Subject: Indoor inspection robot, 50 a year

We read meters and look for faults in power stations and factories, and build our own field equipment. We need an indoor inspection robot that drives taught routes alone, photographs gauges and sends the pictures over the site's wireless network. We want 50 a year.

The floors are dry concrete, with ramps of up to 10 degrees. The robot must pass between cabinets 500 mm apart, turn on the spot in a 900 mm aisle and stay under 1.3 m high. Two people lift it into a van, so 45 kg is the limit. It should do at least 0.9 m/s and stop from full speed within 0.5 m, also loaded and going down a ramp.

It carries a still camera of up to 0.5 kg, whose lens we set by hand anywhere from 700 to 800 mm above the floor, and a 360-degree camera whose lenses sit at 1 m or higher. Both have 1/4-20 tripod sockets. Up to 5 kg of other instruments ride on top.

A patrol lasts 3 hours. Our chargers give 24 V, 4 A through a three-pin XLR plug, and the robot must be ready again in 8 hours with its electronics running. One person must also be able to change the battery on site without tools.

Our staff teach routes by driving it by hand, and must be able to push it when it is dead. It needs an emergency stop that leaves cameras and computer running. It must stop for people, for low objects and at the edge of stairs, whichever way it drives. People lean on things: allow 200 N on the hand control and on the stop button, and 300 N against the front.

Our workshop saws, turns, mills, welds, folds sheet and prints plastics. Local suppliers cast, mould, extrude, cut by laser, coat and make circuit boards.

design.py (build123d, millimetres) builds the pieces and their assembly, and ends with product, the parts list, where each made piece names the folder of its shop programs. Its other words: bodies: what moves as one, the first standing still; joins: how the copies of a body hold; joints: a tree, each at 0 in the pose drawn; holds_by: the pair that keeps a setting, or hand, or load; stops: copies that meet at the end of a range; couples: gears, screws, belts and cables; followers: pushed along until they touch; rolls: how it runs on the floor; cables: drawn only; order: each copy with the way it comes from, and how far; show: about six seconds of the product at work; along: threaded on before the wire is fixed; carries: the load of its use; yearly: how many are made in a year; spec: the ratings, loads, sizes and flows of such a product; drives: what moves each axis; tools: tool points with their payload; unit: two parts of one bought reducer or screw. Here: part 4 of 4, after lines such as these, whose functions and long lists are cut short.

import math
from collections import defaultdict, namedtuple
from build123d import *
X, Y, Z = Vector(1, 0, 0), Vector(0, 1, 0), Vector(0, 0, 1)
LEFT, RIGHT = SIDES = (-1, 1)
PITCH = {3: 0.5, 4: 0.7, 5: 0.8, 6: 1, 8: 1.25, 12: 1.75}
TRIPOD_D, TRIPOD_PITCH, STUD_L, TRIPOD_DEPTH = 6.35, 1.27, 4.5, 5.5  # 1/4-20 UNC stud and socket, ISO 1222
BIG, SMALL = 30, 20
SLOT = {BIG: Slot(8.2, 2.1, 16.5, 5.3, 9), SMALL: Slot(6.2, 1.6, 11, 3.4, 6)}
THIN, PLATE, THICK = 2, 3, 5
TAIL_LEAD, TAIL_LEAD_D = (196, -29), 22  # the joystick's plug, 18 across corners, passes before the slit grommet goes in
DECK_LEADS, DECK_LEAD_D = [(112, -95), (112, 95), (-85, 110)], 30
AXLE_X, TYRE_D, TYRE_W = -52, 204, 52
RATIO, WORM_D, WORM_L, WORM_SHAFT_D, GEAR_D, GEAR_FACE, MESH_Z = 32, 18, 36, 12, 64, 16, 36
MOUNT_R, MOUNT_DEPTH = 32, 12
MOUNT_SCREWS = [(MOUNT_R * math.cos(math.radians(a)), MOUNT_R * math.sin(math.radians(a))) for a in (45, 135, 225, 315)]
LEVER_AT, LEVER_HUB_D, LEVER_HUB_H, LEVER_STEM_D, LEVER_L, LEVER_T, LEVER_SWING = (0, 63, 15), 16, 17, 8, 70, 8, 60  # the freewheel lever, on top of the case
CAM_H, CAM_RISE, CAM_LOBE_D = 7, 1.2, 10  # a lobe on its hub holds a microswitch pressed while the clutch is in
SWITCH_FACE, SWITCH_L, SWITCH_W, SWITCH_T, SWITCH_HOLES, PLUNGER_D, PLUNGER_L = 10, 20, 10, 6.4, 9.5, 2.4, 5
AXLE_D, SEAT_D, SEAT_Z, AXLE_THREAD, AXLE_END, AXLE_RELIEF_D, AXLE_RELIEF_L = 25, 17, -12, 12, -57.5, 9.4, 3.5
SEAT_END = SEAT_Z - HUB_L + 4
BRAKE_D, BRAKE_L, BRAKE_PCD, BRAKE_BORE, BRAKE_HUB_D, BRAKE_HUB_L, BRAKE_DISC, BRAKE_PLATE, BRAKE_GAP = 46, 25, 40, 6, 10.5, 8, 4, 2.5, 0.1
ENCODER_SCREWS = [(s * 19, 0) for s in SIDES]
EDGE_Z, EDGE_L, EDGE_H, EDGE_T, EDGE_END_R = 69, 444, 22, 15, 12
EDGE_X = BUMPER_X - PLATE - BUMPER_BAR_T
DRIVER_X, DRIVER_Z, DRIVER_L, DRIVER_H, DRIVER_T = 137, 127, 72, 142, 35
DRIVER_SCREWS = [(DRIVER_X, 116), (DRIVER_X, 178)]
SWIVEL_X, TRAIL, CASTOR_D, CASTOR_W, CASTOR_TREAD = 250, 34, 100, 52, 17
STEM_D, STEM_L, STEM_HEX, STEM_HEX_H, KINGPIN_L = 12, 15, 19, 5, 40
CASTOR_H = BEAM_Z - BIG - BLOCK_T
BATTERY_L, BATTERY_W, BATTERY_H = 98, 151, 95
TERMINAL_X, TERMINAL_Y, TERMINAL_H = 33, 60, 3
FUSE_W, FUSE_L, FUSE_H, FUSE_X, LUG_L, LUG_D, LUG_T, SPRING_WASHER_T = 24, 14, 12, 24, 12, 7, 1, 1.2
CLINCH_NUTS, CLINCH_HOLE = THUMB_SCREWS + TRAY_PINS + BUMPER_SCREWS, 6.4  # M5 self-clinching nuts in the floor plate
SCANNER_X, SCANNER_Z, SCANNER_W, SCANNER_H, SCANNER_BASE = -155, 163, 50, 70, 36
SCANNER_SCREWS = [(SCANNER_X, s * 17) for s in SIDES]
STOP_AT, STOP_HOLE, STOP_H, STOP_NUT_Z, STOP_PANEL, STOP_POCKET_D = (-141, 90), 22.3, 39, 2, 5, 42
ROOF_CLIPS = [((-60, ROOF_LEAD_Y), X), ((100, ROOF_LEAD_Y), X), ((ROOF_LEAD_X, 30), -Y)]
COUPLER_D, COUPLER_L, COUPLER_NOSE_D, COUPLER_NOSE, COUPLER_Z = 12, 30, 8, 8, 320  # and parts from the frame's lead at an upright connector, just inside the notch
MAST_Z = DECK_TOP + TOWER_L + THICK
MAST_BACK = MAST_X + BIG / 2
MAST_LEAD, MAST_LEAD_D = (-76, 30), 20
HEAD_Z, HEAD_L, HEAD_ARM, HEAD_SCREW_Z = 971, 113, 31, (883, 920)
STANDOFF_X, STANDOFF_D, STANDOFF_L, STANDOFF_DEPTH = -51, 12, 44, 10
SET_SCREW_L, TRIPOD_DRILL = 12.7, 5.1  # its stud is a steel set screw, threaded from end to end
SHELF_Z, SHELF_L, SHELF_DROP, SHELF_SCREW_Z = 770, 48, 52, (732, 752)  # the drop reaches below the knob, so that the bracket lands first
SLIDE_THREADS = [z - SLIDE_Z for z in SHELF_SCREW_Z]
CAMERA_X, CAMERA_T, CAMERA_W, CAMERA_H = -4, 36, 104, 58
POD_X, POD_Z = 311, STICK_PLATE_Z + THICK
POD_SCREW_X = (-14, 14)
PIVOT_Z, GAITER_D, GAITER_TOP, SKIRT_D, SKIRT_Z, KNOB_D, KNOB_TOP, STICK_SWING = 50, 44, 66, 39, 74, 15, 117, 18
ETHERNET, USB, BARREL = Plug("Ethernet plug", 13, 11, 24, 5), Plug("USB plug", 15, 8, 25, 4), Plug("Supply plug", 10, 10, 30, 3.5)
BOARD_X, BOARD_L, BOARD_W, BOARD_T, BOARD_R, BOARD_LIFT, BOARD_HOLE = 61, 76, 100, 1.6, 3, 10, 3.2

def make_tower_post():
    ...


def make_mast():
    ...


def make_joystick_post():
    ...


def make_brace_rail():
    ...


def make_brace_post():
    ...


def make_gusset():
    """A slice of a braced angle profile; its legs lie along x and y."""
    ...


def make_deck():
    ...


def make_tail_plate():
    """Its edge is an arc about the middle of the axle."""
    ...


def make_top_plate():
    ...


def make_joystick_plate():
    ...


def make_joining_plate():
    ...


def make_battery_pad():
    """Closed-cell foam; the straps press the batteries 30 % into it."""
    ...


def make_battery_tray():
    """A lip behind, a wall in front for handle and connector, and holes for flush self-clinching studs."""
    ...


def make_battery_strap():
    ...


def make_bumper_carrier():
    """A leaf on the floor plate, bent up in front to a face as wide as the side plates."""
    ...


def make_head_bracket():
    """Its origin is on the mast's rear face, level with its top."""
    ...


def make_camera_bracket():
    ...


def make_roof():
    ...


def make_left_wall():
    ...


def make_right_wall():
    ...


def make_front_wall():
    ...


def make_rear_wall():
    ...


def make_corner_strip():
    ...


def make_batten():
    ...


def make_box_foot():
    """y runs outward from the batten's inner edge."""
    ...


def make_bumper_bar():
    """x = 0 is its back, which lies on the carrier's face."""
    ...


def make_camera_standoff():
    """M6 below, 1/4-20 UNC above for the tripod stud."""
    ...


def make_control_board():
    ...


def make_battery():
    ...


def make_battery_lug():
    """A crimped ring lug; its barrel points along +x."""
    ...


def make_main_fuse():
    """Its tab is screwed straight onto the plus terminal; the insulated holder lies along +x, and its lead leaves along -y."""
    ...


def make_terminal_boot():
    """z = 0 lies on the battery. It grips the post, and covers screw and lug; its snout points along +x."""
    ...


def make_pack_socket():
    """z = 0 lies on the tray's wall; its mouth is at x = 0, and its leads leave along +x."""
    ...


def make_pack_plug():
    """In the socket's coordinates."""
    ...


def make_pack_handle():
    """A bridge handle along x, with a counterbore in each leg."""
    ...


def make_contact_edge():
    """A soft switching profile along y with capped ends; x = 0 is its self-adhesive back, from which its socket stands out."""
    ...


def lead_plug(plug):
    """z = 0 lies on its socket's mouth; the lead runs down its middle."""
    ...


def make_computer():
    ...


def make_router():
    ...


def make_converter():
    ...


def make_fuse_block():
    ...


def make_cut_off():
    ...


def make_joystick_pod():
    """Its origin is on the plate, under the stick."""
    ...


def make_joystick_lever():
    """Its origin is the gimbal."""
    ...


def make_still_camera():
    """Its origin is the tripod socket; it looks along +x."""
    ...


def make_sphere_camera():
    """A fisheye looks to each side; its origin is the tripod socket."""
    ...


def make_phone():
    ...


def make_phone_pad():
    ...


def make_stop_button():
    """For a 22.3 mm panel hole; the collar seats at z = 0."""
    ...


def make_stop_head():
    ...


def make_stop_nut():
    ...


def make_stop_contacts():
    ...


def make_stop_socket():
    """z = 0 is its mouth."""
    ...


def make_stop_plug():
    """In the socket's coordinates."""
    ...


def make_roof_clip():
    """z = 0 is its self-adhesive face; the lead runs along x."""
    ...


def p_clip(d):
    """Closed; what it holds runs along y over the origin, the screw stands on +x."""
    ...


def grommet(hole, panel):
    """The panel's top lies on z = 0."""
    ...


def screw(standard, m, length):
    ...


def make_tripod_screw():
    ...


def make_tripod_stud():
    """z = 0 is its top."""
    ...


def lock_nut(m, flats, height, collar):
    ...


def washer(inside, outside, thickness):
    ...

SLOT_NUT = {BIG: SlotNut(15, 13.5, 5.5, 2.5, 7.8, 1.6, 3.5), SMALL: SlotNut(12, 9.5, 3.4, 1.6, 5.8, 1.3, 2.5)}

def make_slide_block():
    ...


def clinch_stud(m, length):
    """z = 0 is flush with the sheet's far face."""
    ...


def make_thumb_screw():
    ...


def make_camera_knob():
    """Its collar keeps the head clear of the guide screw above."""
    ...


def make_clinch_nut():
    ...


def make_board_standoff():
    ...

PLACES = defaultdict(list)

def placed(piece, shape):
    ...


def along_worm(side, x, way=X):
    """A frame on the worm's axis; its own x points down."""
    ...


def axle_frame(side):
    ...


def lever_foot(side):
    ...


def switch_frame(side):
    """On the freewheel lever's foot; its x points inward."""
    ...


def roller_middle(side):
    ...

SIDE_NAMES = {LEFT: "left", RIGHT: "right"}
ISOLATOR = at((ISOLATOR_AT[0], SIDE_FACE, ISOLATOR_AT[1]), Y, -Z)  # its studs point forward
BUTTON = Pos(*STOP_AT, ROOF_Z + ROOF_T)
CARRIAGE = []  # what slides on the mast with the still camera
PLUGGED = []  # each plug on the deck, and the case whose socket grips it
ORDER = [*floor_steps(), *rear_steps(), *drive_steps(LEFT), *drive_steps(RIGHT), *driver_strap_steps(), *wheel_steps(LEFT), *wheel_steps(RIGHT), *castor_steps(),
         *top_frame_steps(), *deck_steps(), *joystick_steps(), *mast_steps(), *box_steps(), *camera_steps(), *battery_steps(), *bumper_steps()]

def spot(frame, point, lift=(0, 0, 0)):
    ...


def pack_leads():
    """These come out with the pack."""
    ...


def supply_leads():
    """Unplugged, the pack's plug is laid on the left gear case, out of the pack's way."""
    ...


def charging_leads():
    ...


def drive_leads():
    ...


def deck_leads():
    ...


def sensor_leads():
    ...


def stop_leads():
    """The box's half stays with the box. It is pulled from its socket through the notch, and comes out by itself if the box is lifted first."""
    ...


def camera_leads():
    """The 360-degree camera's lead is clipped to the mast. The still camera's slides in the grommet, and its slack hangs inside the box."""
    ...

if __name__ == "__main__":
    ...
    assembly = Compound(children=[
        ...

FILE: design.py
        *placed("Tail plate", make_tail_plate()),  # Tail plate
        *placed("Tail grommet", grommet(TAIL_LEAD_D, PLATE)),  # Tail grommet
        *placed("Joystick post", make_joystick_post()),  # Joystick post
        *placed("Deck", make_deck()),  # Deck
        *placed("Deck grommet", grommet(DECK_LEAD_D, THICK)),  # Deck grommet
        *placed("Brace post", make_brace_post()),  # Brace post
        *placed("Brace rail", make_brace_rail()),  # Brace rail
        *placed("Socket clip", p_clip(COUPLER_D)),  # Socket clip
        *placed("Stop socket", make_stop_socket()),  # Stop socket
        *placed("Tower post", make_tower_post()),  # Tower post
        *placed("Computer", make_computer()),  # Computer
        *placed("Router", make_router()),  # Router
        *placed("Fuse block", make_fuse_block()),  # Fuse block
        *placed("Converter 12 V", make_converter()),  # Converter 12 V
        *placed("Converter 5 V", make_converter()),  # Converter 5 V
        *placed("Battery cut-off", make_cut_off()),  # Battery cut-off
        *placed("Ethernet plug", lead_plug(ETHERNET)),  # Ethernet plug
        *placed("USB plug", lead_plug(USB)),  # USB plug
        *placed("Supply plug", lead_plug(BARREL)),  # Supply plug
        *placed("Board standoff", make_board_standoff()),  # Board standoff
        *placed("Control board", make_control_board()),  # Control board
        *placed("Joining plate", make_joining_plate()),  # Joining plate
        *placed("Gusset", make_gusset()),  # Gusset
        *placed("Joystick plate", make_joystick_plate()),  # Joystick plate
        *placed("Lock nut M6", lock_nut(6, 10, 5.2, 7)),  # Lock nut M6

        *placed("Joystick pod", make_joystick_pod()),  # Joystick pod
        *placed("Joystick lever", make_joystick_lever()),  # Joystick lever
        *placed("Top plate", make_top_plate()),  # Top plate
        *placed("Mast grommet", grommet(MAST_LEAD_D, THICK)),  # Mast grommet
        *placed("Mast", make_mast()),  # Mast
        *placed("Roof", make_roof()),  # Roof
        *placed("Left wall", make_left_wall()),  # Left wall
        *placed("Right wall", make_right_wall()),  # Right wall
        *placed("Front wall", make_front_wall()),  # Front wall
        *placed("Rear wall", make_rear_wall()),  # Rear wall
        *placed("Corner strip", make_corner_strip()),  # Corner strip
        *placed("Batten", make_batten()),  # Batten
        *placed("Box foot", make_box_foot()),  # Box foot
        *placed("Stop button", make_stop_button()),  # Stop button
        *placed("Stop button head", make_stop_head()),  # Stop button head
        *placed("Stop button nut", make_stop_nut()),  # Stop button nut
        *placed("Stop contacts", make_stop_contacts()),  # Stop contacts
        *placed("Roof clip", make_roof_clip()),  # Roof clip
        *placed("Stop plug", make_stop_plug()),  # Stop plug
        *placed("Slide block", make_slide_block()),  # Slide block
        *placed("Camera bracket", make_camera_bracket()),  # Camera bracket
        *placed("Camera knob", make_camera_knob()),  # Camera knob
        *placed("Still camera", make_still_camera()),  # Still camera
        *placed("Tripod screw", make_tripod_screw()),  # Tripod screw
        *placed("Head bracket", make_head_bracket()),  # Head bracket
        *placed("Camera standoff", make_camera_standoff()),  # Camera standoff
        *placed("Tripod stud", make_tripod_stud()),  # Tripod stud
        *placed("360 camera", make_sphere_camera()),  # 360 camera
        *placed("Phone pad", make_phone_pad()),  # Phone pad
        *placed("Phone", make_phone()),  # Phone
        *placed("Battery strap", make_battery_strap()),  # Battery strap
        *placed("Clinch nut", make_clinch_nut()),  # Clinch nut
        *placed("Battery tray", make_battery_tray()),  # Battery tray
        *placed("Clinch stud M5", clinch_stud(5, 12)),  # Clinch stud M5
        *placed("Clinch stud M3", clinch_stud(3, 25)),  # Clinch stud M3
        *placed("Pack handle", make_pack_handle()),  # Pack handle
        *placed("Pack socket", make_pack_socket()),  # Pack socket
        *placed("Pack plug", make_pack_plug()),  # Pack plug
        *placed("Lock nut M5", lock_nut(5, 8, 4.7, 6.2)),  # Lock nut M5
        *placed("Lock nut M3", lock_nut(3, 5.5, 2.4, 4)),  # Lock nut M3
        *placed("Battery pad", make_battery_pad()),  # Battery pad
        *placed("Battery", make_battery()),  # Battery
        *placed("Main fuse", make_main_fuse()),  # Main fuse
        *placed("Battery lug", make_battery_lug()),  # Battery lug
        *placed("Spring washer M5", washer(5.1, 9.2, SPRING_WASHER_T)),  # Spring washer M5
        *placed("Terminal boot", make_terminal_boot()),  # Terminal boot
        *placed("Bumper carrier", make_bumper_carrier()),  # Bumper carrier
        *placed("Bumper bar", make_bumper_bar()),  # Bumper bar
        *placed("Contact edge", make_contact_edge()),  # Contact edge
        *placed("Thumb screw M5x8", make_thumb_screw()),  # Thumb screw M5x8
        *placed("Black screw M6x10", screw("ISO7380", 6, 10)),  # Black screw M6x10
        *placed("Button screw M3x8", screw("ISO7380", 3, 8)),  # Button screw M3x8
        *placed("Button screw M4x8", screw("ISO7380", 4, 8)),  # Button screw M4x8
        *placed("Button screw M4x10", screw("ISO7380", 4, 10)),  # Button screw M4x10
        *placed("Button screw M4x12", screw("ISO7380", 4, 12)),  # Button screw M4x12
        *placed("Button screw M5x8", screw("ISO7380", 5, 8)),  # Button screw M5x8
        *placed("Button screw M5x10", screw("ISO7380", 5, 10)),  # Button screw M5x10
        *placed("Button screw M5x12", screw("ISO7380", 5, 12)),  # Button screw M5x12
        *placed("Button screw M5x16", screw("ISO7380", 5, 16)),  # Button screw M5x16
        *placed("Button screw M5x50", screw("ISO7380", 5, 50)),  # Button screw M5x50
        *placed("Button screw M6x10", screw("ISO7380", 6, 10)),  # Button screw M6x10
        *placed("Button screw M6x12", screw("ISO7380", 6, 12)),  # Button screw M6x12
        *placed("Button screw M6x20", screw("ISO7380", 6, 20)),  # Button screw M6x20
        *placed("Button screw M6x30", screw("ISO7380", 6, 30)),  # Button screw M6x30
        *placed("Button screw M6x35", screw("ISO7380", 6, 35)),  # Button screw M6x35
        *placed("Button screw M8x20", screw("ISO7380", 8, 20)),  # Button screw M8x20
        *placed("Button screw M8x40", screw("ISO7380", 8, 40)),  # Button screw M8x40
        *placed("Cap screw M3x6", screw("ISO4762", 3, 6)),  # Cap screw M3x6
        *placed("Cap screw M3x20", screw("ISO4762", 3, 20)),  # Cap screw M3x20
        *placed("Cap screw M5x10", screw("ISO4762", 5, 10)),  # Cap screw M5x10
        *placed("Cap screw M6x12", screw("ISO4762", 6, 12)),  # Cap screw M6x12
        *placed("Cap screw M6x16", screw("ISO4762", 6, 16)),  # Cap screw M6x16
        *placed("Cap screw M6x30", screw("ISO4762", 6, 30)),  # Cap screw M6x30
        *placed("Cap screw M8x35", screw("ISO4762", 8, 35)),  # Cap screw M8x35
        *placed("Countersunk screw M5x16", screw("ISO10642", 5, 16)),  # Countersunk screw M5x16
        *placed("Countersunk screw M6x12", screw("ISO10642", 6, 12)),  # Countersunk screw M6x12
    ])


# ---------------------------------------------------------------- the product

PROFILE, SHEET, BLOCK = "aluminium 6063-T6", "aluminium 5052-H32", "aluminium 6061-T6"
MADE = {  # material and finish: pieces
    (PROFILE, "aluminium"): ["Lower rail", "Upper rail", "Rear rail", "Centre post", "Castor beam", "Side rail", "Cross rail", "Tower post", "Mast", "Joystick post",
                             "Brace rail", "Brace post", "Gusset", "Corner post", "Corner block"],
    (SHEET, "aluminium"): ["Floor plate", "Deck", "Tail plate", "Top plate", "Joystick plate", "Joining plate", "Battery tray", "Battery strap", "Driver strap",
                           "Battery guide", "Scanner bracket", "Head bracket", "Camera bracket"],
    (SHEET, "black paint"): ["Bumper carrier"],
    (BLOCK, "aluminium"): ["Castor block", "Camera standoff"],
    (BLOCK, "black paint"): ["Left side plate", "Right side plate", "Bumper bar"],
    (BLOCK, "white paint"): ["Wheel centre"],
    ("acetal (POM)", "white plastic"): ["Hub cap"],
    ("acrylic", "white plastic"): ["Roof", "Left wall", "Right wall", "Front wall", "Rear wall", "Corner strip", "Batten", "Box foot"],
    ("foam", "black rubber"): ["Battery pad"],
    ("FR4", "green plastic"): ["Control board"]}
STANDARDS = {"Button": "ISO7380", "Black": "ISO7380", "Cap": "ISO4762", "Countersunk": "ISO10642"}
GEARMOTOR_NAME = "DC gear motor 24 V 120 W 100 rpm for wheelchairs, 32 : 1 worm gearbox with freewheel lever and its microswitch 30 V 3 A, spring-applied brake 0.12 N m 7 W and tail shaft"
ROLLER_NAME = "wheelchair anti-tip roller 50 x 20, ball bearings, bore 8, 60 kg"
ENCODER_NAME = "optical kit encoder 5 V, 200 counts, bore 6"
CASTOR_NAME = "twin-wheel castor 100, M12 x 15 stem, 60 kg"
STICK_NAME = "wheelchair joystick module 24 V, with programming socket"
DRIVER_NAME = "two-channel wheelchair motor driver 24 V 2 x 40 A, serial and enable inputs, with its battery plug"
ISOLATOR_NAME = "battery isolator 48 V 100 A, surface mounted"
STOP_NAME = "emergency stop button 22 mm, 40 mm head, twist release, 2 NC"
COUPLER_NAME = "in-line four-pole connector 60 V 3 A, keyed, no latch, parts at 15 N"


def thread(d, start, way, length, male=False, pitch=None):
    return {"male": male, "d": d, "pitch": pitch or PITCH[d], "from": list(Vector(start)), "to": list(Vector(start) + way * length)}


def unit(name, material, finish, grams, *threads, **more):
    return {"bought": name, "material": material, "finish": finish, "grams": grams, **({"threads": list(threads)} if threads else {}), **more}


def nut_thread(cell, m, x=0):
    return thread(m, (x, 0, SLOT_NUT[cell].rib), -Z, SLOT_NUT[cell].rib + SLOT_NUT[cell].thickness)


def slot_nut(cell, m, grams):
    return unit(f"T-slot nut with sprung ball for profile {cell}, slot {int(SLOT[cell].opening)}, M{m}, steel", "mild steel", "zinc steel", grams, nut_thread(cell, m))


def rubber_grommet(hole, panel, kind="rubber", finish="black rubber"):
    return unit(f"{kind} grommet for a {hole} mm hole, {hole} x {hole - 4}, {panel} mm panel", "rubber", finish, hole // 6, flexible=True)


PLANNED = {"Camera standoff": {"threads": [thread(6, (0, 0, 0), Z, STANDOFF_DEPTH), thread(TRIPOD_D, Z * STANDOFF_L, -Z, STANDOFF_DEPTH, pitch=TRIPOD_PITCH)]}}
BOUGHT = {
    **{name: {"bought": f"{STANDARDS[name.split()[0]]} {name.split()[-1]}", "finish": "zinc steel"} for name in PLACES if " screw M" in name and name.split()[0] in STANDARDS},
    "Black screw M6x10": {"bought": "ISO7380 M6x10", "finish": "blackened steel"},
    "Washer M4": {"bought": "ISO7089 M4"}, "Washer M6": {"bought": "ISO7089 M6"}, "Washer M12": {"bought": "ISO7089 M12"},
    **{f"Lock nut M{m}": {"bought": f"ISO10511 M{m}"} for m in (3, 5, 6, 8, 12)},
    "Clinch nut": {"bought": "CLINCH M5"}, "Clinch stud M5": {"bought": "STUD M5x12"}, "Clinch stud M3": {"bought": "STUD M3x25"},
    "Spring washer M5": unit("spring lock washer M5, DIN 127 B, 5.1 x 9.2 x 1.2", "spring steel", "zinc steel", 0.4),
    "Thumb screw M5x8": unit("knurled thumb screw M5 x 8, with collar, head 20 x 11.5", "mild steel", "zinc steel", 15, thread(5, (0, 0, 0), -Z, 8, male=True)),
    "Camera knob": unit("hand knob 25 with collar, M6 x 10 steel stud", "PA6", "black plastic", 8, thread(6, (0, 0, 0), -Z, 10, male=True)),
    "Tray pin": unit("low-head shoulder screw 10 x 3, M5, head 16", "stainless steel 304", "steel", 8, thread(5, (0, 0, 0), -Z, 6, male=True)),
    "Slot nut 30 M6": slot_nut(BIG, 6, 7.4), "Slot nut 30 M4": slot_nut(BIG, 4, 8.2), "Slot nut 20 M5": slot_nut(SMALL, 5, 2.8), "Slot nut 20 M4": slot_nut(SMALL, 4, 3),
    "Slide block": unit("sliding block with sprung ball for profile 30, slot 8, 2 x M6, 36 long", "mild steel", "zinc steel", 19, *[nut_thread(BIG, 6, x) for x in SLIDE_THREADS]),
    "Key 5x5x20": unit("parallel key DIN6885 A 5 x 5 x 20, steel C45", "steel C45", "steel", 3.7),
    "Corner bracket": unit("cast corner bracket 28 x 28 x 20 for profile 30", "aluminium A380", "aluminium", 15),
    "Beam cap": unit("end cap for profile 30 x 60, with two pegs", "PA6", "#b4b6b8 plastic", 4.7),
    "Tail grommet": rubber_grommet(TAIL_LEAD_D, PLATE, "slit rubber", "grey rubber"),
    "Deck grommet": rubber_grommet(DECK_LEAD_D, THICK), "Mast grommet": rubber_grommet(MAST_LEAD_D, THICK),
    "P-clip": unit("nylon P-clip 4 mm, 10 wide, M4, black", "PA6", "black plastic", 0.55, flexible=True),
    "Socket clip": unit("nylon P-clip 12 mm, 10 wide, M4, black", "PA6", "black plastic", 1, flexible=True),
    "Roof clip": unit("self-adhesive nylon cable clip 4 mm, base 16 x 16", "PA6", "white plastic", 0.8),
    "Board standoff": unit("male-female hexagon standoff M3 x 10 + 6, 5.5 across flats, brass", "brass", "brass", 2.2,
                           thread(3, -Z * 0.75, -Z, 5.25, male=True), thread(3, Z * BOARD_LIFT, -Z, 6)),
    "Tripod screw": unit("camera screw 1/4-20 UNC x 8", "stainless steel 304", "steel", 5, thread(TRIPOD_D, (0, 0, 0), -Z, 8, True, TRIPOD_PITCH)),
    "Tripod stud": unit("set screw 1/4-20 UNC x 1/2 inch", "stainless steel 304", "steel", 2.4, thread(TRIPOD_D, (0, 0, 0), -Z, SET_SCREW_L, True, TRIPOD_PITCH)),
    "Tyre": unit("solid rubber tyre 204 x 52 for a 146 rim", "rubber", "black rubber", 620),
    "Gear case": unit(GEARMOTOR_NAME, "aluminium A380", "black paint", 1150, *[thread(6, (x, y, 0), Z, MOUNT_DEPTH) for x, y in MOUNT_SCREWS]),
    "Axle": unit(GEARMOTOR_NAME, "steel C45", "steel", 330, thread(AXLE_THREAD, Z * AXLE_END, Z, SEAT_END - AXLE_RELIEF_L - AXLE_END, male=True)),
    "Worm wheel": unit(GEARMOTOR_NAME, "phosphor bronze", "bronze", 400), "Worm": unit(GEARMOTOR_NAME, "case-hardening steel 16MnCr5", "steel", 140),
    "Freewheel lever": unit(GEARMOTOR_NAME, "PA6", "red plastic", 25),
    "Freewheel switch": unit(GEARMOTOR_NAME, "PBT-GF30", "black plastic", 3), "Switch plunger": unit(GEARMOTOR_NAME, "acetal (POM)", "white plastic", 0.04),
    "Motor": unit(GEARMOTOR_NAME, "mild steel", "black paint", 1120), "Armature": unit(GEARMOTOR_NAME, "mild steel", "steel", 600),
    "Brake": unit(GEARMOTOR_NAME, "mild steel S235", "zinc steel", 180, *[thread(3, (x, y, BRAKE_L), -Z, 6) for x, y in ENCODER_SCREWS]),
    "Brake disc": unit(GEARMOTOR_NAME, "steel hub, aluminium disc with linings", "black linings", 13),
    "Anti-tip roller": unit(ROLLER_NAME, "PA6", "black plastic", 45), "Roller sleeve": unit(ROLLER_NAME, "mild steel", "steel", 30),
    "Encoder": unit(ENCODER_NAME, "PC", "black plastic", 14), "Encoder disc": unit(ENCODER_NAME, "aluminium", "aluminium", 3),
    "Castor stem": unit(CASTOR_NAME, "mild steel", "zinc steel", 55, thread(STEM_D, (0, 0, 0), Z, STEM_L, male=True)),
    "Castor hood": unit(CASTOR_NAME, "PA6", "#2a2a2c plastic", 140), "Castor wheel": unit(CASTOR_NAME, "PA6", "#34363a plastic", 90),
    "Battery": unit("sealed lead-acid battery 12 V 15 Ah, 151 x 98 x 95, M5 terminals", "ABS", "black plastic", 4200,
                    *[thread(5, (s * TERMINAL_X, TERMINAL_Y, BATTERY_H + TERMINAL_H), -Z, 10) for s in SIDES]),
    "Battery lug": unit("insulated ring lug 4 mm2, M5", "copper", "tin", 2),
    "Main fuse": unit("battery terminal fuse 32 V 30 A in an insulated holder", "copper", "red plastic", 22),
    "Terminal boot": unit("insulating boot for a 14 mm battery post", "rubber", "black rubber", 3, flexible=True),
    "Pack socket": unit("polarised two-pole battery socket 50 A", "PC", "grey plastic", 35),
    "Pack plug": unit("polarised two-pole battery plug 50 A", "PC", "grey plastic", 35),
    "Pack handle": unit("bridge handle, holes 94 apart, M5", "PA6-GF30", "black plastic", 32),
    "Charging socket": unit("XLR panel socket, three pins, D-size flange, 50 V 10 A", "zinc", "black paint", 28),
    "Charging fuse": unit("blade fuse 32 V 7.5 A in a capped holder with screw tab", "PA6", "black plastic", 14),
    "Battery cut-off": unit("low-voltage battery disconnect 24 V 20 A, off at 21.6 V, on at 25 V", "PA6", "blue plastic", 60),
    **{plug.name: unit(f"moulded {kind} plug on its lead", "PVC", "black plastic", 4) for plug, kind in ((ETHERNET, "RJ45"), (USB, "USB"), (BARREL, "DC barrel"))},
    "Isolator": unit(ISOLATOR_NAME, "PA6", "black plastic", 130), "Isolator knob": unit(ISOLATOR_NAME, "PA6", "red plastic", 20),
    "Contactor": unit("sealed contactor 50 A DC, 500 A on closing, with mirror contact, coil 24 V 4 W", "PA6", "black plastic", 110),
    "Motor driver": unit(DRIVER_NAME, "aluminium", "#1e1f22 plastic", 520,
                         *[thread(4, (x - DRIVER_X, z - DRIVER_Z, 0), Z, 8) for x, z in DRIVER_SCREWS]),
    "Battery plug": unit(DRIVER_NAME, "PC", "#b01420 plastic", 25),
    "Joystick pod": unit(STICK_NAME, "PC-ABS", "black plastic", 330, *[thread(5, (x, 0, 0), Z, 9) for x in POD_SCREW_X]),
    "Joystick lever": unit(STICK_NAME, "PA6", "black plastic", 20),
    "Laser scanner": unit("2D laser scanner 270 degrees 10 m, 12 V 4 W, Ethernet", "PC", "black plastic", 130,
                          *[thread(4, (x - SCANNER_X, y, 0), Z, 7) for x, y in SCANNER_SCREWS]),
    "Depth camera": unit("time-of-flight depth camera 90 x 70 degrees, 0.1 to 4 m, USB 5 V 2 W", "aluminium", "black paint", 35),
    "Rear sensor": unit("ultrasonic range sensor 120 x 60 degrees, 0.15 to 2.5 m, 5 V 15 mA, analogue output", "ABS", "black plastic", 15),
    "Contact edge": unit("self-adhesive safety contact edge 22 x 15 x 444, closes at 25 N, 8.2 kilohm end resistor, with socket", "rubber EPDM", "black rubber", 97),
    "Stop socket": unit(COUPLER_NAME, "PA6", "black plastic", 5), "Stop plug": unit(COUPLER_NAME, "PA6", "black plastic", 5),
    "Computer": unit("fanless computer 12 V 25 W", "aluminium", "dark grey paint", 850),
    "Router": unit("wireless router 5 V 5 W", "ABS", "grey plastic", 120),
    "Converter 12 V": unit("DC converter 24 V to 12 V 5 A", "aluminium", "aluminium", 110),
    "Converter 5 V": unit("DC converter 24 V to 5 V 5 A", "aluminium", "aluminium", 110),
    "Fuse block": unit("blade fuse block 32 V with minus bar, 5 A, 3 A and 2 A fuses", "PA6", "black plastic", 70),
    "Stop button": unit(STOP_NAME, "PA6", "yellow plastic", 14, thread(22, -Z / 2, -Z, 12.5, True, 1.5)),
    "Stop button head": unit(STOP_NAME, "PA6", "red plastic", 14),
    "Stop button nut": unit(STOP_NAME, "PA6", "grey plastic", 4, thread(22, -Z * STOP_NUT_Z, -Z, 6, pitch=1.5)),
    "Stop contacts": unit(STOP_NAME, "PA6", "grey plastic", 28),
    "Still camera": unit("compact zoom camera, USB 5 V 4 W", "PC", "black plastic", 330, thread(TRIPOD_D, (0, 0, 0), Z, TRIPOD_DEPTH, pitch=TRIPOD_PITCH)),
    "360 camera": unit("360-degree camera, USB 5 V 4 W", "PC", "black plastic", 180, thread(TRIPOD_D, (0, 0, 0), Z, TRIPOD_DEPTH, pitch=TRIPOD_PITCH)),
    "Phone": unit("smartphone, the operator's console", "glass", "black plastic", 160),
    "Phone pad": unit("foam pad 92 x 50, tacky on both faces", "foam", "black rubber", 3)}


def pairs(piece, other, kind, per=1):
    """Joins each copy to the other's copy of the same drive, battery or wheel."""
    return [[f"{piece}-{k + 1}", f"{other}-{k // per + 1}", kind] for k in range(len(PLACES[piece]))]


def drive_bodies(k, name):
    bodies = {"wheel": ["Axle", "Worm wheel", "Key 5x5x20", "Wheel centre", "Tyre", "Washer M12", "Lock nut M12", "Hub cap"],
              "rotor": ["Worm", "Armature", "Brake disc", "Encoder disc"], "freewheel": ["Freewheel lever"], "plunger": ["Switch plunger"], "roller": ["Anti-tip roller"]}
    return {f"{name} {body}": [f"{piece}-{k}" for piece in pieces] for body, pieces in bodies.items()}


def hinge(name, parent, point, axis, **more):
    return {"name": name, "type": "hinge", "on": parent, "moves": name, "at": list(point), "axis": list(axis), **more}


DRIVES = [(k, side, SIDE_NAMES[side]) for k, side in enumerate(SIDES, 1)]
WALLS = ["Left wall-1", "Right wall-1", "Front wall-1", "Rear wall-1"]
CAMERA_LOW, CAMERA_HIGH = MAST_Z - (SHELF_Z - SHELF_DROP), HEAD_Z - HEAD_L - SHELF_Z

product = {
    "name": "Indoor inspection robot",
    "yearly": 50,
    "pieces": {**{name: {"folder": name.lower().replace(" ", "_"), "material": material, "finish": finish, **PLANNED.get(name, {})}
                  for (material, finish), names in MADE.items() for name in names}, **BOUGHT},
    "bodies": {
        "frame": ["Floor plate-1"],
        **{body: names for k, _, name in DRIVES for body, names in drive_bodies(k, name).items()},
        "castor": ["Castor hood-1"], "left castor wheel": ["Castor wheel-1"], "right castor wheel": ["Castor wheel-2"],
        "camera": CARRIAGE, "stick": ["Joystick lever-1"], "stop button": ["Stop button head-1"], "isolator": ["Isolator knob-1"]},
    "joins": [
        *pairs("Clinch nut", "Floor plate", "press", len(CLINCH_NUTS)), *pairs("Clinch stud M5", "Battery tray", "press", 6), *pairs("Clinch stud M3", "Battery tray", "press", 2),
        *pairs("Terminal boot", "Battery", "press", 2), ["Pack plug-1", "Pack socket-1", "press"], *PLUGGED,
        *pairs("Encoder disc", "Armature", "press"), ["Beam cap-1", "Castor beam-1", "press"],
        *pairs("Tyre", "Wheel centre", "glue"), *pairs("Hub cap", "Wheel centre", "snap"),  # its barbs are ramped, so that it comes off for the wheel nut
        *[[wall, "Roof-1", "glue"] for wall in WALLS],
        *[[end, side, "glue"] for side in WALLS[:2] for end in WALLS[2:]],
        *[[f"Corner strip-{k + 1}", wall, "glue"] for k in range(4) for wall in (WALLS[k // 2], WALLS[2 + k % 2])],
        *[[f"Batten-{k}", other, "glue"] for k in (1, 2) for other in (WALLS[k - 1], f"Box foot-{k}")],
        *pairs("Roof clip", "Roof", "glue", len(ROOF_CLIPS)), ["Stop socket-1", "Socket clip-1", "clamp"], ["Stop plug-1", "Stop socket-1", "press"],
        ["Contact edge-1", "Bumper bar-1", "glue"], ["Battery pad-1", "Battery tray-1", "glue"], ["Phone pad-1", "Roof-1", "glue"],
        ["Phone-1", "Phone pad-1", "glue"]],  # the phone only clings to the pad, and peels off
    "joints": [
        *[hinge(f"{name} wheel", "frame", axle_frame(side).position, Y) for _, side, name in DRIVES],
        *[hinge(f"{name} rotor", "frame", along_worm(side, AXLE_X).position, X) for _, side, name in DRIVES],
        # Swung inward, a lever draws the dog clutch out of the worm wheel, so that its wheel rolls free of worm and brake; a sprung ball holds it at each end
        *[hinge(f"{name} freewheel", "frame", lever_foot(side), side * Z, range=[0, LEVER_SWING], holds_by=[f"Freewheel lever-{k}", f"Gear case-{k}"]) for k, side, name in DRIVES],
        *[{"name": f"{name} plunger", "type": "slide", "on": "frame", "moves": f"{name} plunger", "at": list(spot(switch_frame(side), (SWITCH_FACE, 0, SWITCH_T / 2))),
           "axis": list(side * Y), "range": [0, CAM_RISE]} for _, side, name in DRIVES],
        *[hinge(f"{name} roller", "frame", roller_middle(side), Y) for _, side, name in DRIVES],
        hinge("castor", "frame", (SWIVEL_X, 0, CASTOR_H), Z),
        *[hinge(f"{name} castor wheel", "castor", (SWIVEL_X + TRAIL, 0, CASTOR_D / 2), Y) for _, _, name in DRIVES],
        # Set by hand: the bracket's knob draws the slide block against the lips of the mast's slot
        {"name": "camera", "type": "slide", "on": "frame", "moves": "camera", "at": [MAST_BACK, 0, SHELF_Z], "axis": list(Z), "range": [CAMERA_LOW, CAMERA_HIGH],
         "holds_by": ["Camera bracket-1", "Mast-1"]},
        # A gimbal that its own spring centres; it doesn't turn about the stick as a ball would
        {"name": "stick", "type": "ball", "on": "frame", "moves": "stick", "at": [POD_X, 0, POD_Z + PIVOT_Z], "axis": list(Z),
         "range": [-STICK_SWING, STICK_SWING], "holds_by": "hand"},
        {"name": "stop button", "type": "slide", "on": "frame", "moves": "stop button", "at": list(BUTTON.position), "axis": list(-Z), "range": [0, 5],
         "holds_by": ["Stop button head-1", "Stop button-1"]},
        hinge("isolator", "frame", ISOLATOR.position, Y, range=[0, 90], holds_by=["Isolator knob-1", "Isolator-1"])],
    "stops": [{"joint": "camera", "at": CAMERA_LOW, "between": ["Camera bracket-1", "Top plate-1"]},
              {"joint": "camera", "at": CAMERA_HIGH, "between": ["Camera bracket-1", "Head bracket-1"]}],
    "couples": [{"follows": f"{name} rotor", "drive": f"{name} wheel", "ratio": -RATIO, "between": [f"Worm-{k}", f"Worm wheel-{k}"], "unit": True} for k, _, name in DRIVES],
    "followers": [{"joint": f"{name} plunger", "between": [f"Switch plunger-{k}", f"Freewheel lever-{k}"], "toward": 1} for k, _, name in DRIVES],
    # 0.36 N m rated and 0.8 N m peak at the motor, through 32 : 1 at 60 %; 3200 rpm gives 1.07 m/s. A slope of 10 degrees asks 4.2 N m of each wheel.
    # Each brake holds 0.12 x 32 = 3.8 N m at its wheel before any friction of the worm, and about 11 with it; standing on that slope with the payload asks 3.7.
    # It is no stronger because of the castor, which lifts when the tyres brake with over 148 N empty, or 132 N loaded. With the rotors to stop too, the brakes
    # give 2 m/s2 and 0.3 m from full speed: 84 N loaded on the level, and 129 N down 10 degrees. A kerb or a fierce brake may still pitch it there: after 10.6 degrees
    # the anti-tip rollers land, 125 ahead of the axle, and from there it falls back onto its castor, loaded on 10 degrees too.
    "drives": [{"joint": f"{name} wheel", "by": [f"Motor-{k}", f"Armature-{k}"], "rated": 6, "peak": 15, "speed": 600, "brake": True} for k, _, name in DRIVES],
    "rolls": {"along": list(-X), "wheels": [*([f"{name} wheel", f"Tyre-{k}"] for k, _, name in DRIVES),
                                            *([f"{name} castor wheel", f"Castor wheel-{k}"] for k, _, name in DRIVES)]},
    "carries": [{"on": ["Top plate-1"], "newtons": 50}],
    "tools": [{"on": "Top plate-1", "at": [0, 0, MAST_Z], "payload_kg": 5}, {"on": "Camera bracket-1", "at": [CAMERA_X, 0, SHELF_Z], "payload_kg": 0.5}],
    # Rails
    #   Battery, 24 V 15 Ah: two 12 V blocks in series, 30 A slow fuse on the plus terminal, the pack's plug, isolator, contactor's live stud; 4 mm2.
    #   Drive, 24 V, 13 A rated and 32 A for seconds: contactor, red plug, motor driver; 4 mm2.
    #   Control, 24 V 3 A: live stud, battery cut-off and fuse block in 4 mm2, which the main fuse protects; from there 5 A for 12 V, 3 A for 5 V, 2 A for the board.
    #     Under 21.6 V for a minute the cut-off sheds this whole rail, and with it contactor and brakes; the computer heads home at 23 V.
    #   12 V 5 A: converter to computer (3 A with its three cameras) and scanner (0.3 A). 5 V 5 A: converter to router (1 A).
    #   5 V 0.5 A: on the board, for its controller, the encoders and the rear sensor.
    #   Charging, 4 A: XLR socket, 7.5 A fuse, the isolator's battery stud; back by the minus bar; 1.5 mm2. No switch lies in it, so it charges a flat pack,
    #     and with the stop button pressed. A patrol's 11 Ah are back in 4 hours with the isolator off, and in 7 with the electronics (2 A) running.
    # Loads and inputs
    #   Motors, 6.5 A rated and 16 A peak: one channel of the driver each, two cores of 2.5 mm2. The board commands the driver over its serial line.
    #   Brakes, 0.29 A, and the contactor's coil, 0.17 A: one MOSFET of the board each, leads through the rear deck grommets.
    #   Freewheel levers: a lobe holds each one's microswitch closed while the clutch is in; two-core leads to the board. Both switches lie in series with the
    #     supply of brakes and contactor coil, 0.75 A: with either lever swung the motors are dead and the other wheel stays braked. The board senses it.
    #   Encoders: four-core leads to the board; channel A is on an interrupt input.
    #   Joystick: the driver's bus cable, through the tail grommet. The driver reports the stick to the board, which frees the brakes.
    #   Stop button: two channels on a four-core lead, through the connector in the notch; parted, that is a stop too.
    #     One NC contact feeds coil and brakes from 24 V; the other ties the driver's enable input to 0 V.
    #     Either alone frees the motors to coast against their brakes, and a short between the channels blows the board's fuse. The computers stay on.
    #   The board senses both channels, the contactor's mirror contact and the charger's inhibit pin. It keeps its three outputs off while the channels
    #     disagree, the contactor has stuck or the charger is in, and after each stop until it is told to start again.
    #   Bumper: two-core lead to the board, which watches its end resistor. Pressed or broken, it drops all three outputs; restarted, the robot may only back off.
    #   Rear sensor: three-core lead to the board. Reversing and turning on the spot are held to 0.4 m/s at the tail, and end 0.25 m short of what it sees.
    #   Depth camera: it sees the floor from 0.25 m ahead of the bumper, wider than the tyres; the computer stops for what lies there, and where the floor ends.
    #   Scanner and router: Ethernet to the computer. Board and cameras: USB. The phone runs on its own cell, over the router.
    # The ties between the leads, and the plugs at board, driver, motors and sensors, aren't drawn
    "cables": [*pack_leads(), *supply_leads(), *charging_leads(), *drive_leads(), *deck_leads(), *sensor_leads(), *stop_leads(), *camera_leads()],
    "order": ORDER,
    "show": [
        {"move": {"roll": 700, "stick.tilt": 15}, "seconds": 1.8},
        {"move": {"stick.tilt": 0, "camera": -120}, "seconds": 0.9},
        {"move": {"camera": 60}, "seconds": 0.9},
        {"move": {"roll": 520, "castor": 180, "stick.tilt": -15, "camera": 0}, "seconds": 1.1},
        {"move": {"roll": 0}, "seconds": 1.3}],
    "spec": {"grams": 35000, "size": [586, 445, 1142], "volts": 24, "watts": 380, "run_hours": 3,
             "mates": [["Tripod stud-1", "1/4-20"]],
             "loads": [{"on": "Joystick pod-1", "newtons": 200, "way": list(-Z), "at": [POD_X, 0, POD_Z + PIVOT_Z]},
                       {"on": "Stop button head-1", "newtons": 200, "way": list(-Z), "at": list(spot(BUTTON, Z * STOP_H))},
                       {"on": "Contact edge-1", "newtons": 300, "way": list(X), "at": [EDGE_X - EDGE_T, 0, EDGE_Z]},
                       *({"joint": f"{name} wheel", "newton_metres": 15} for _, _, name in DRIVES)]},
}
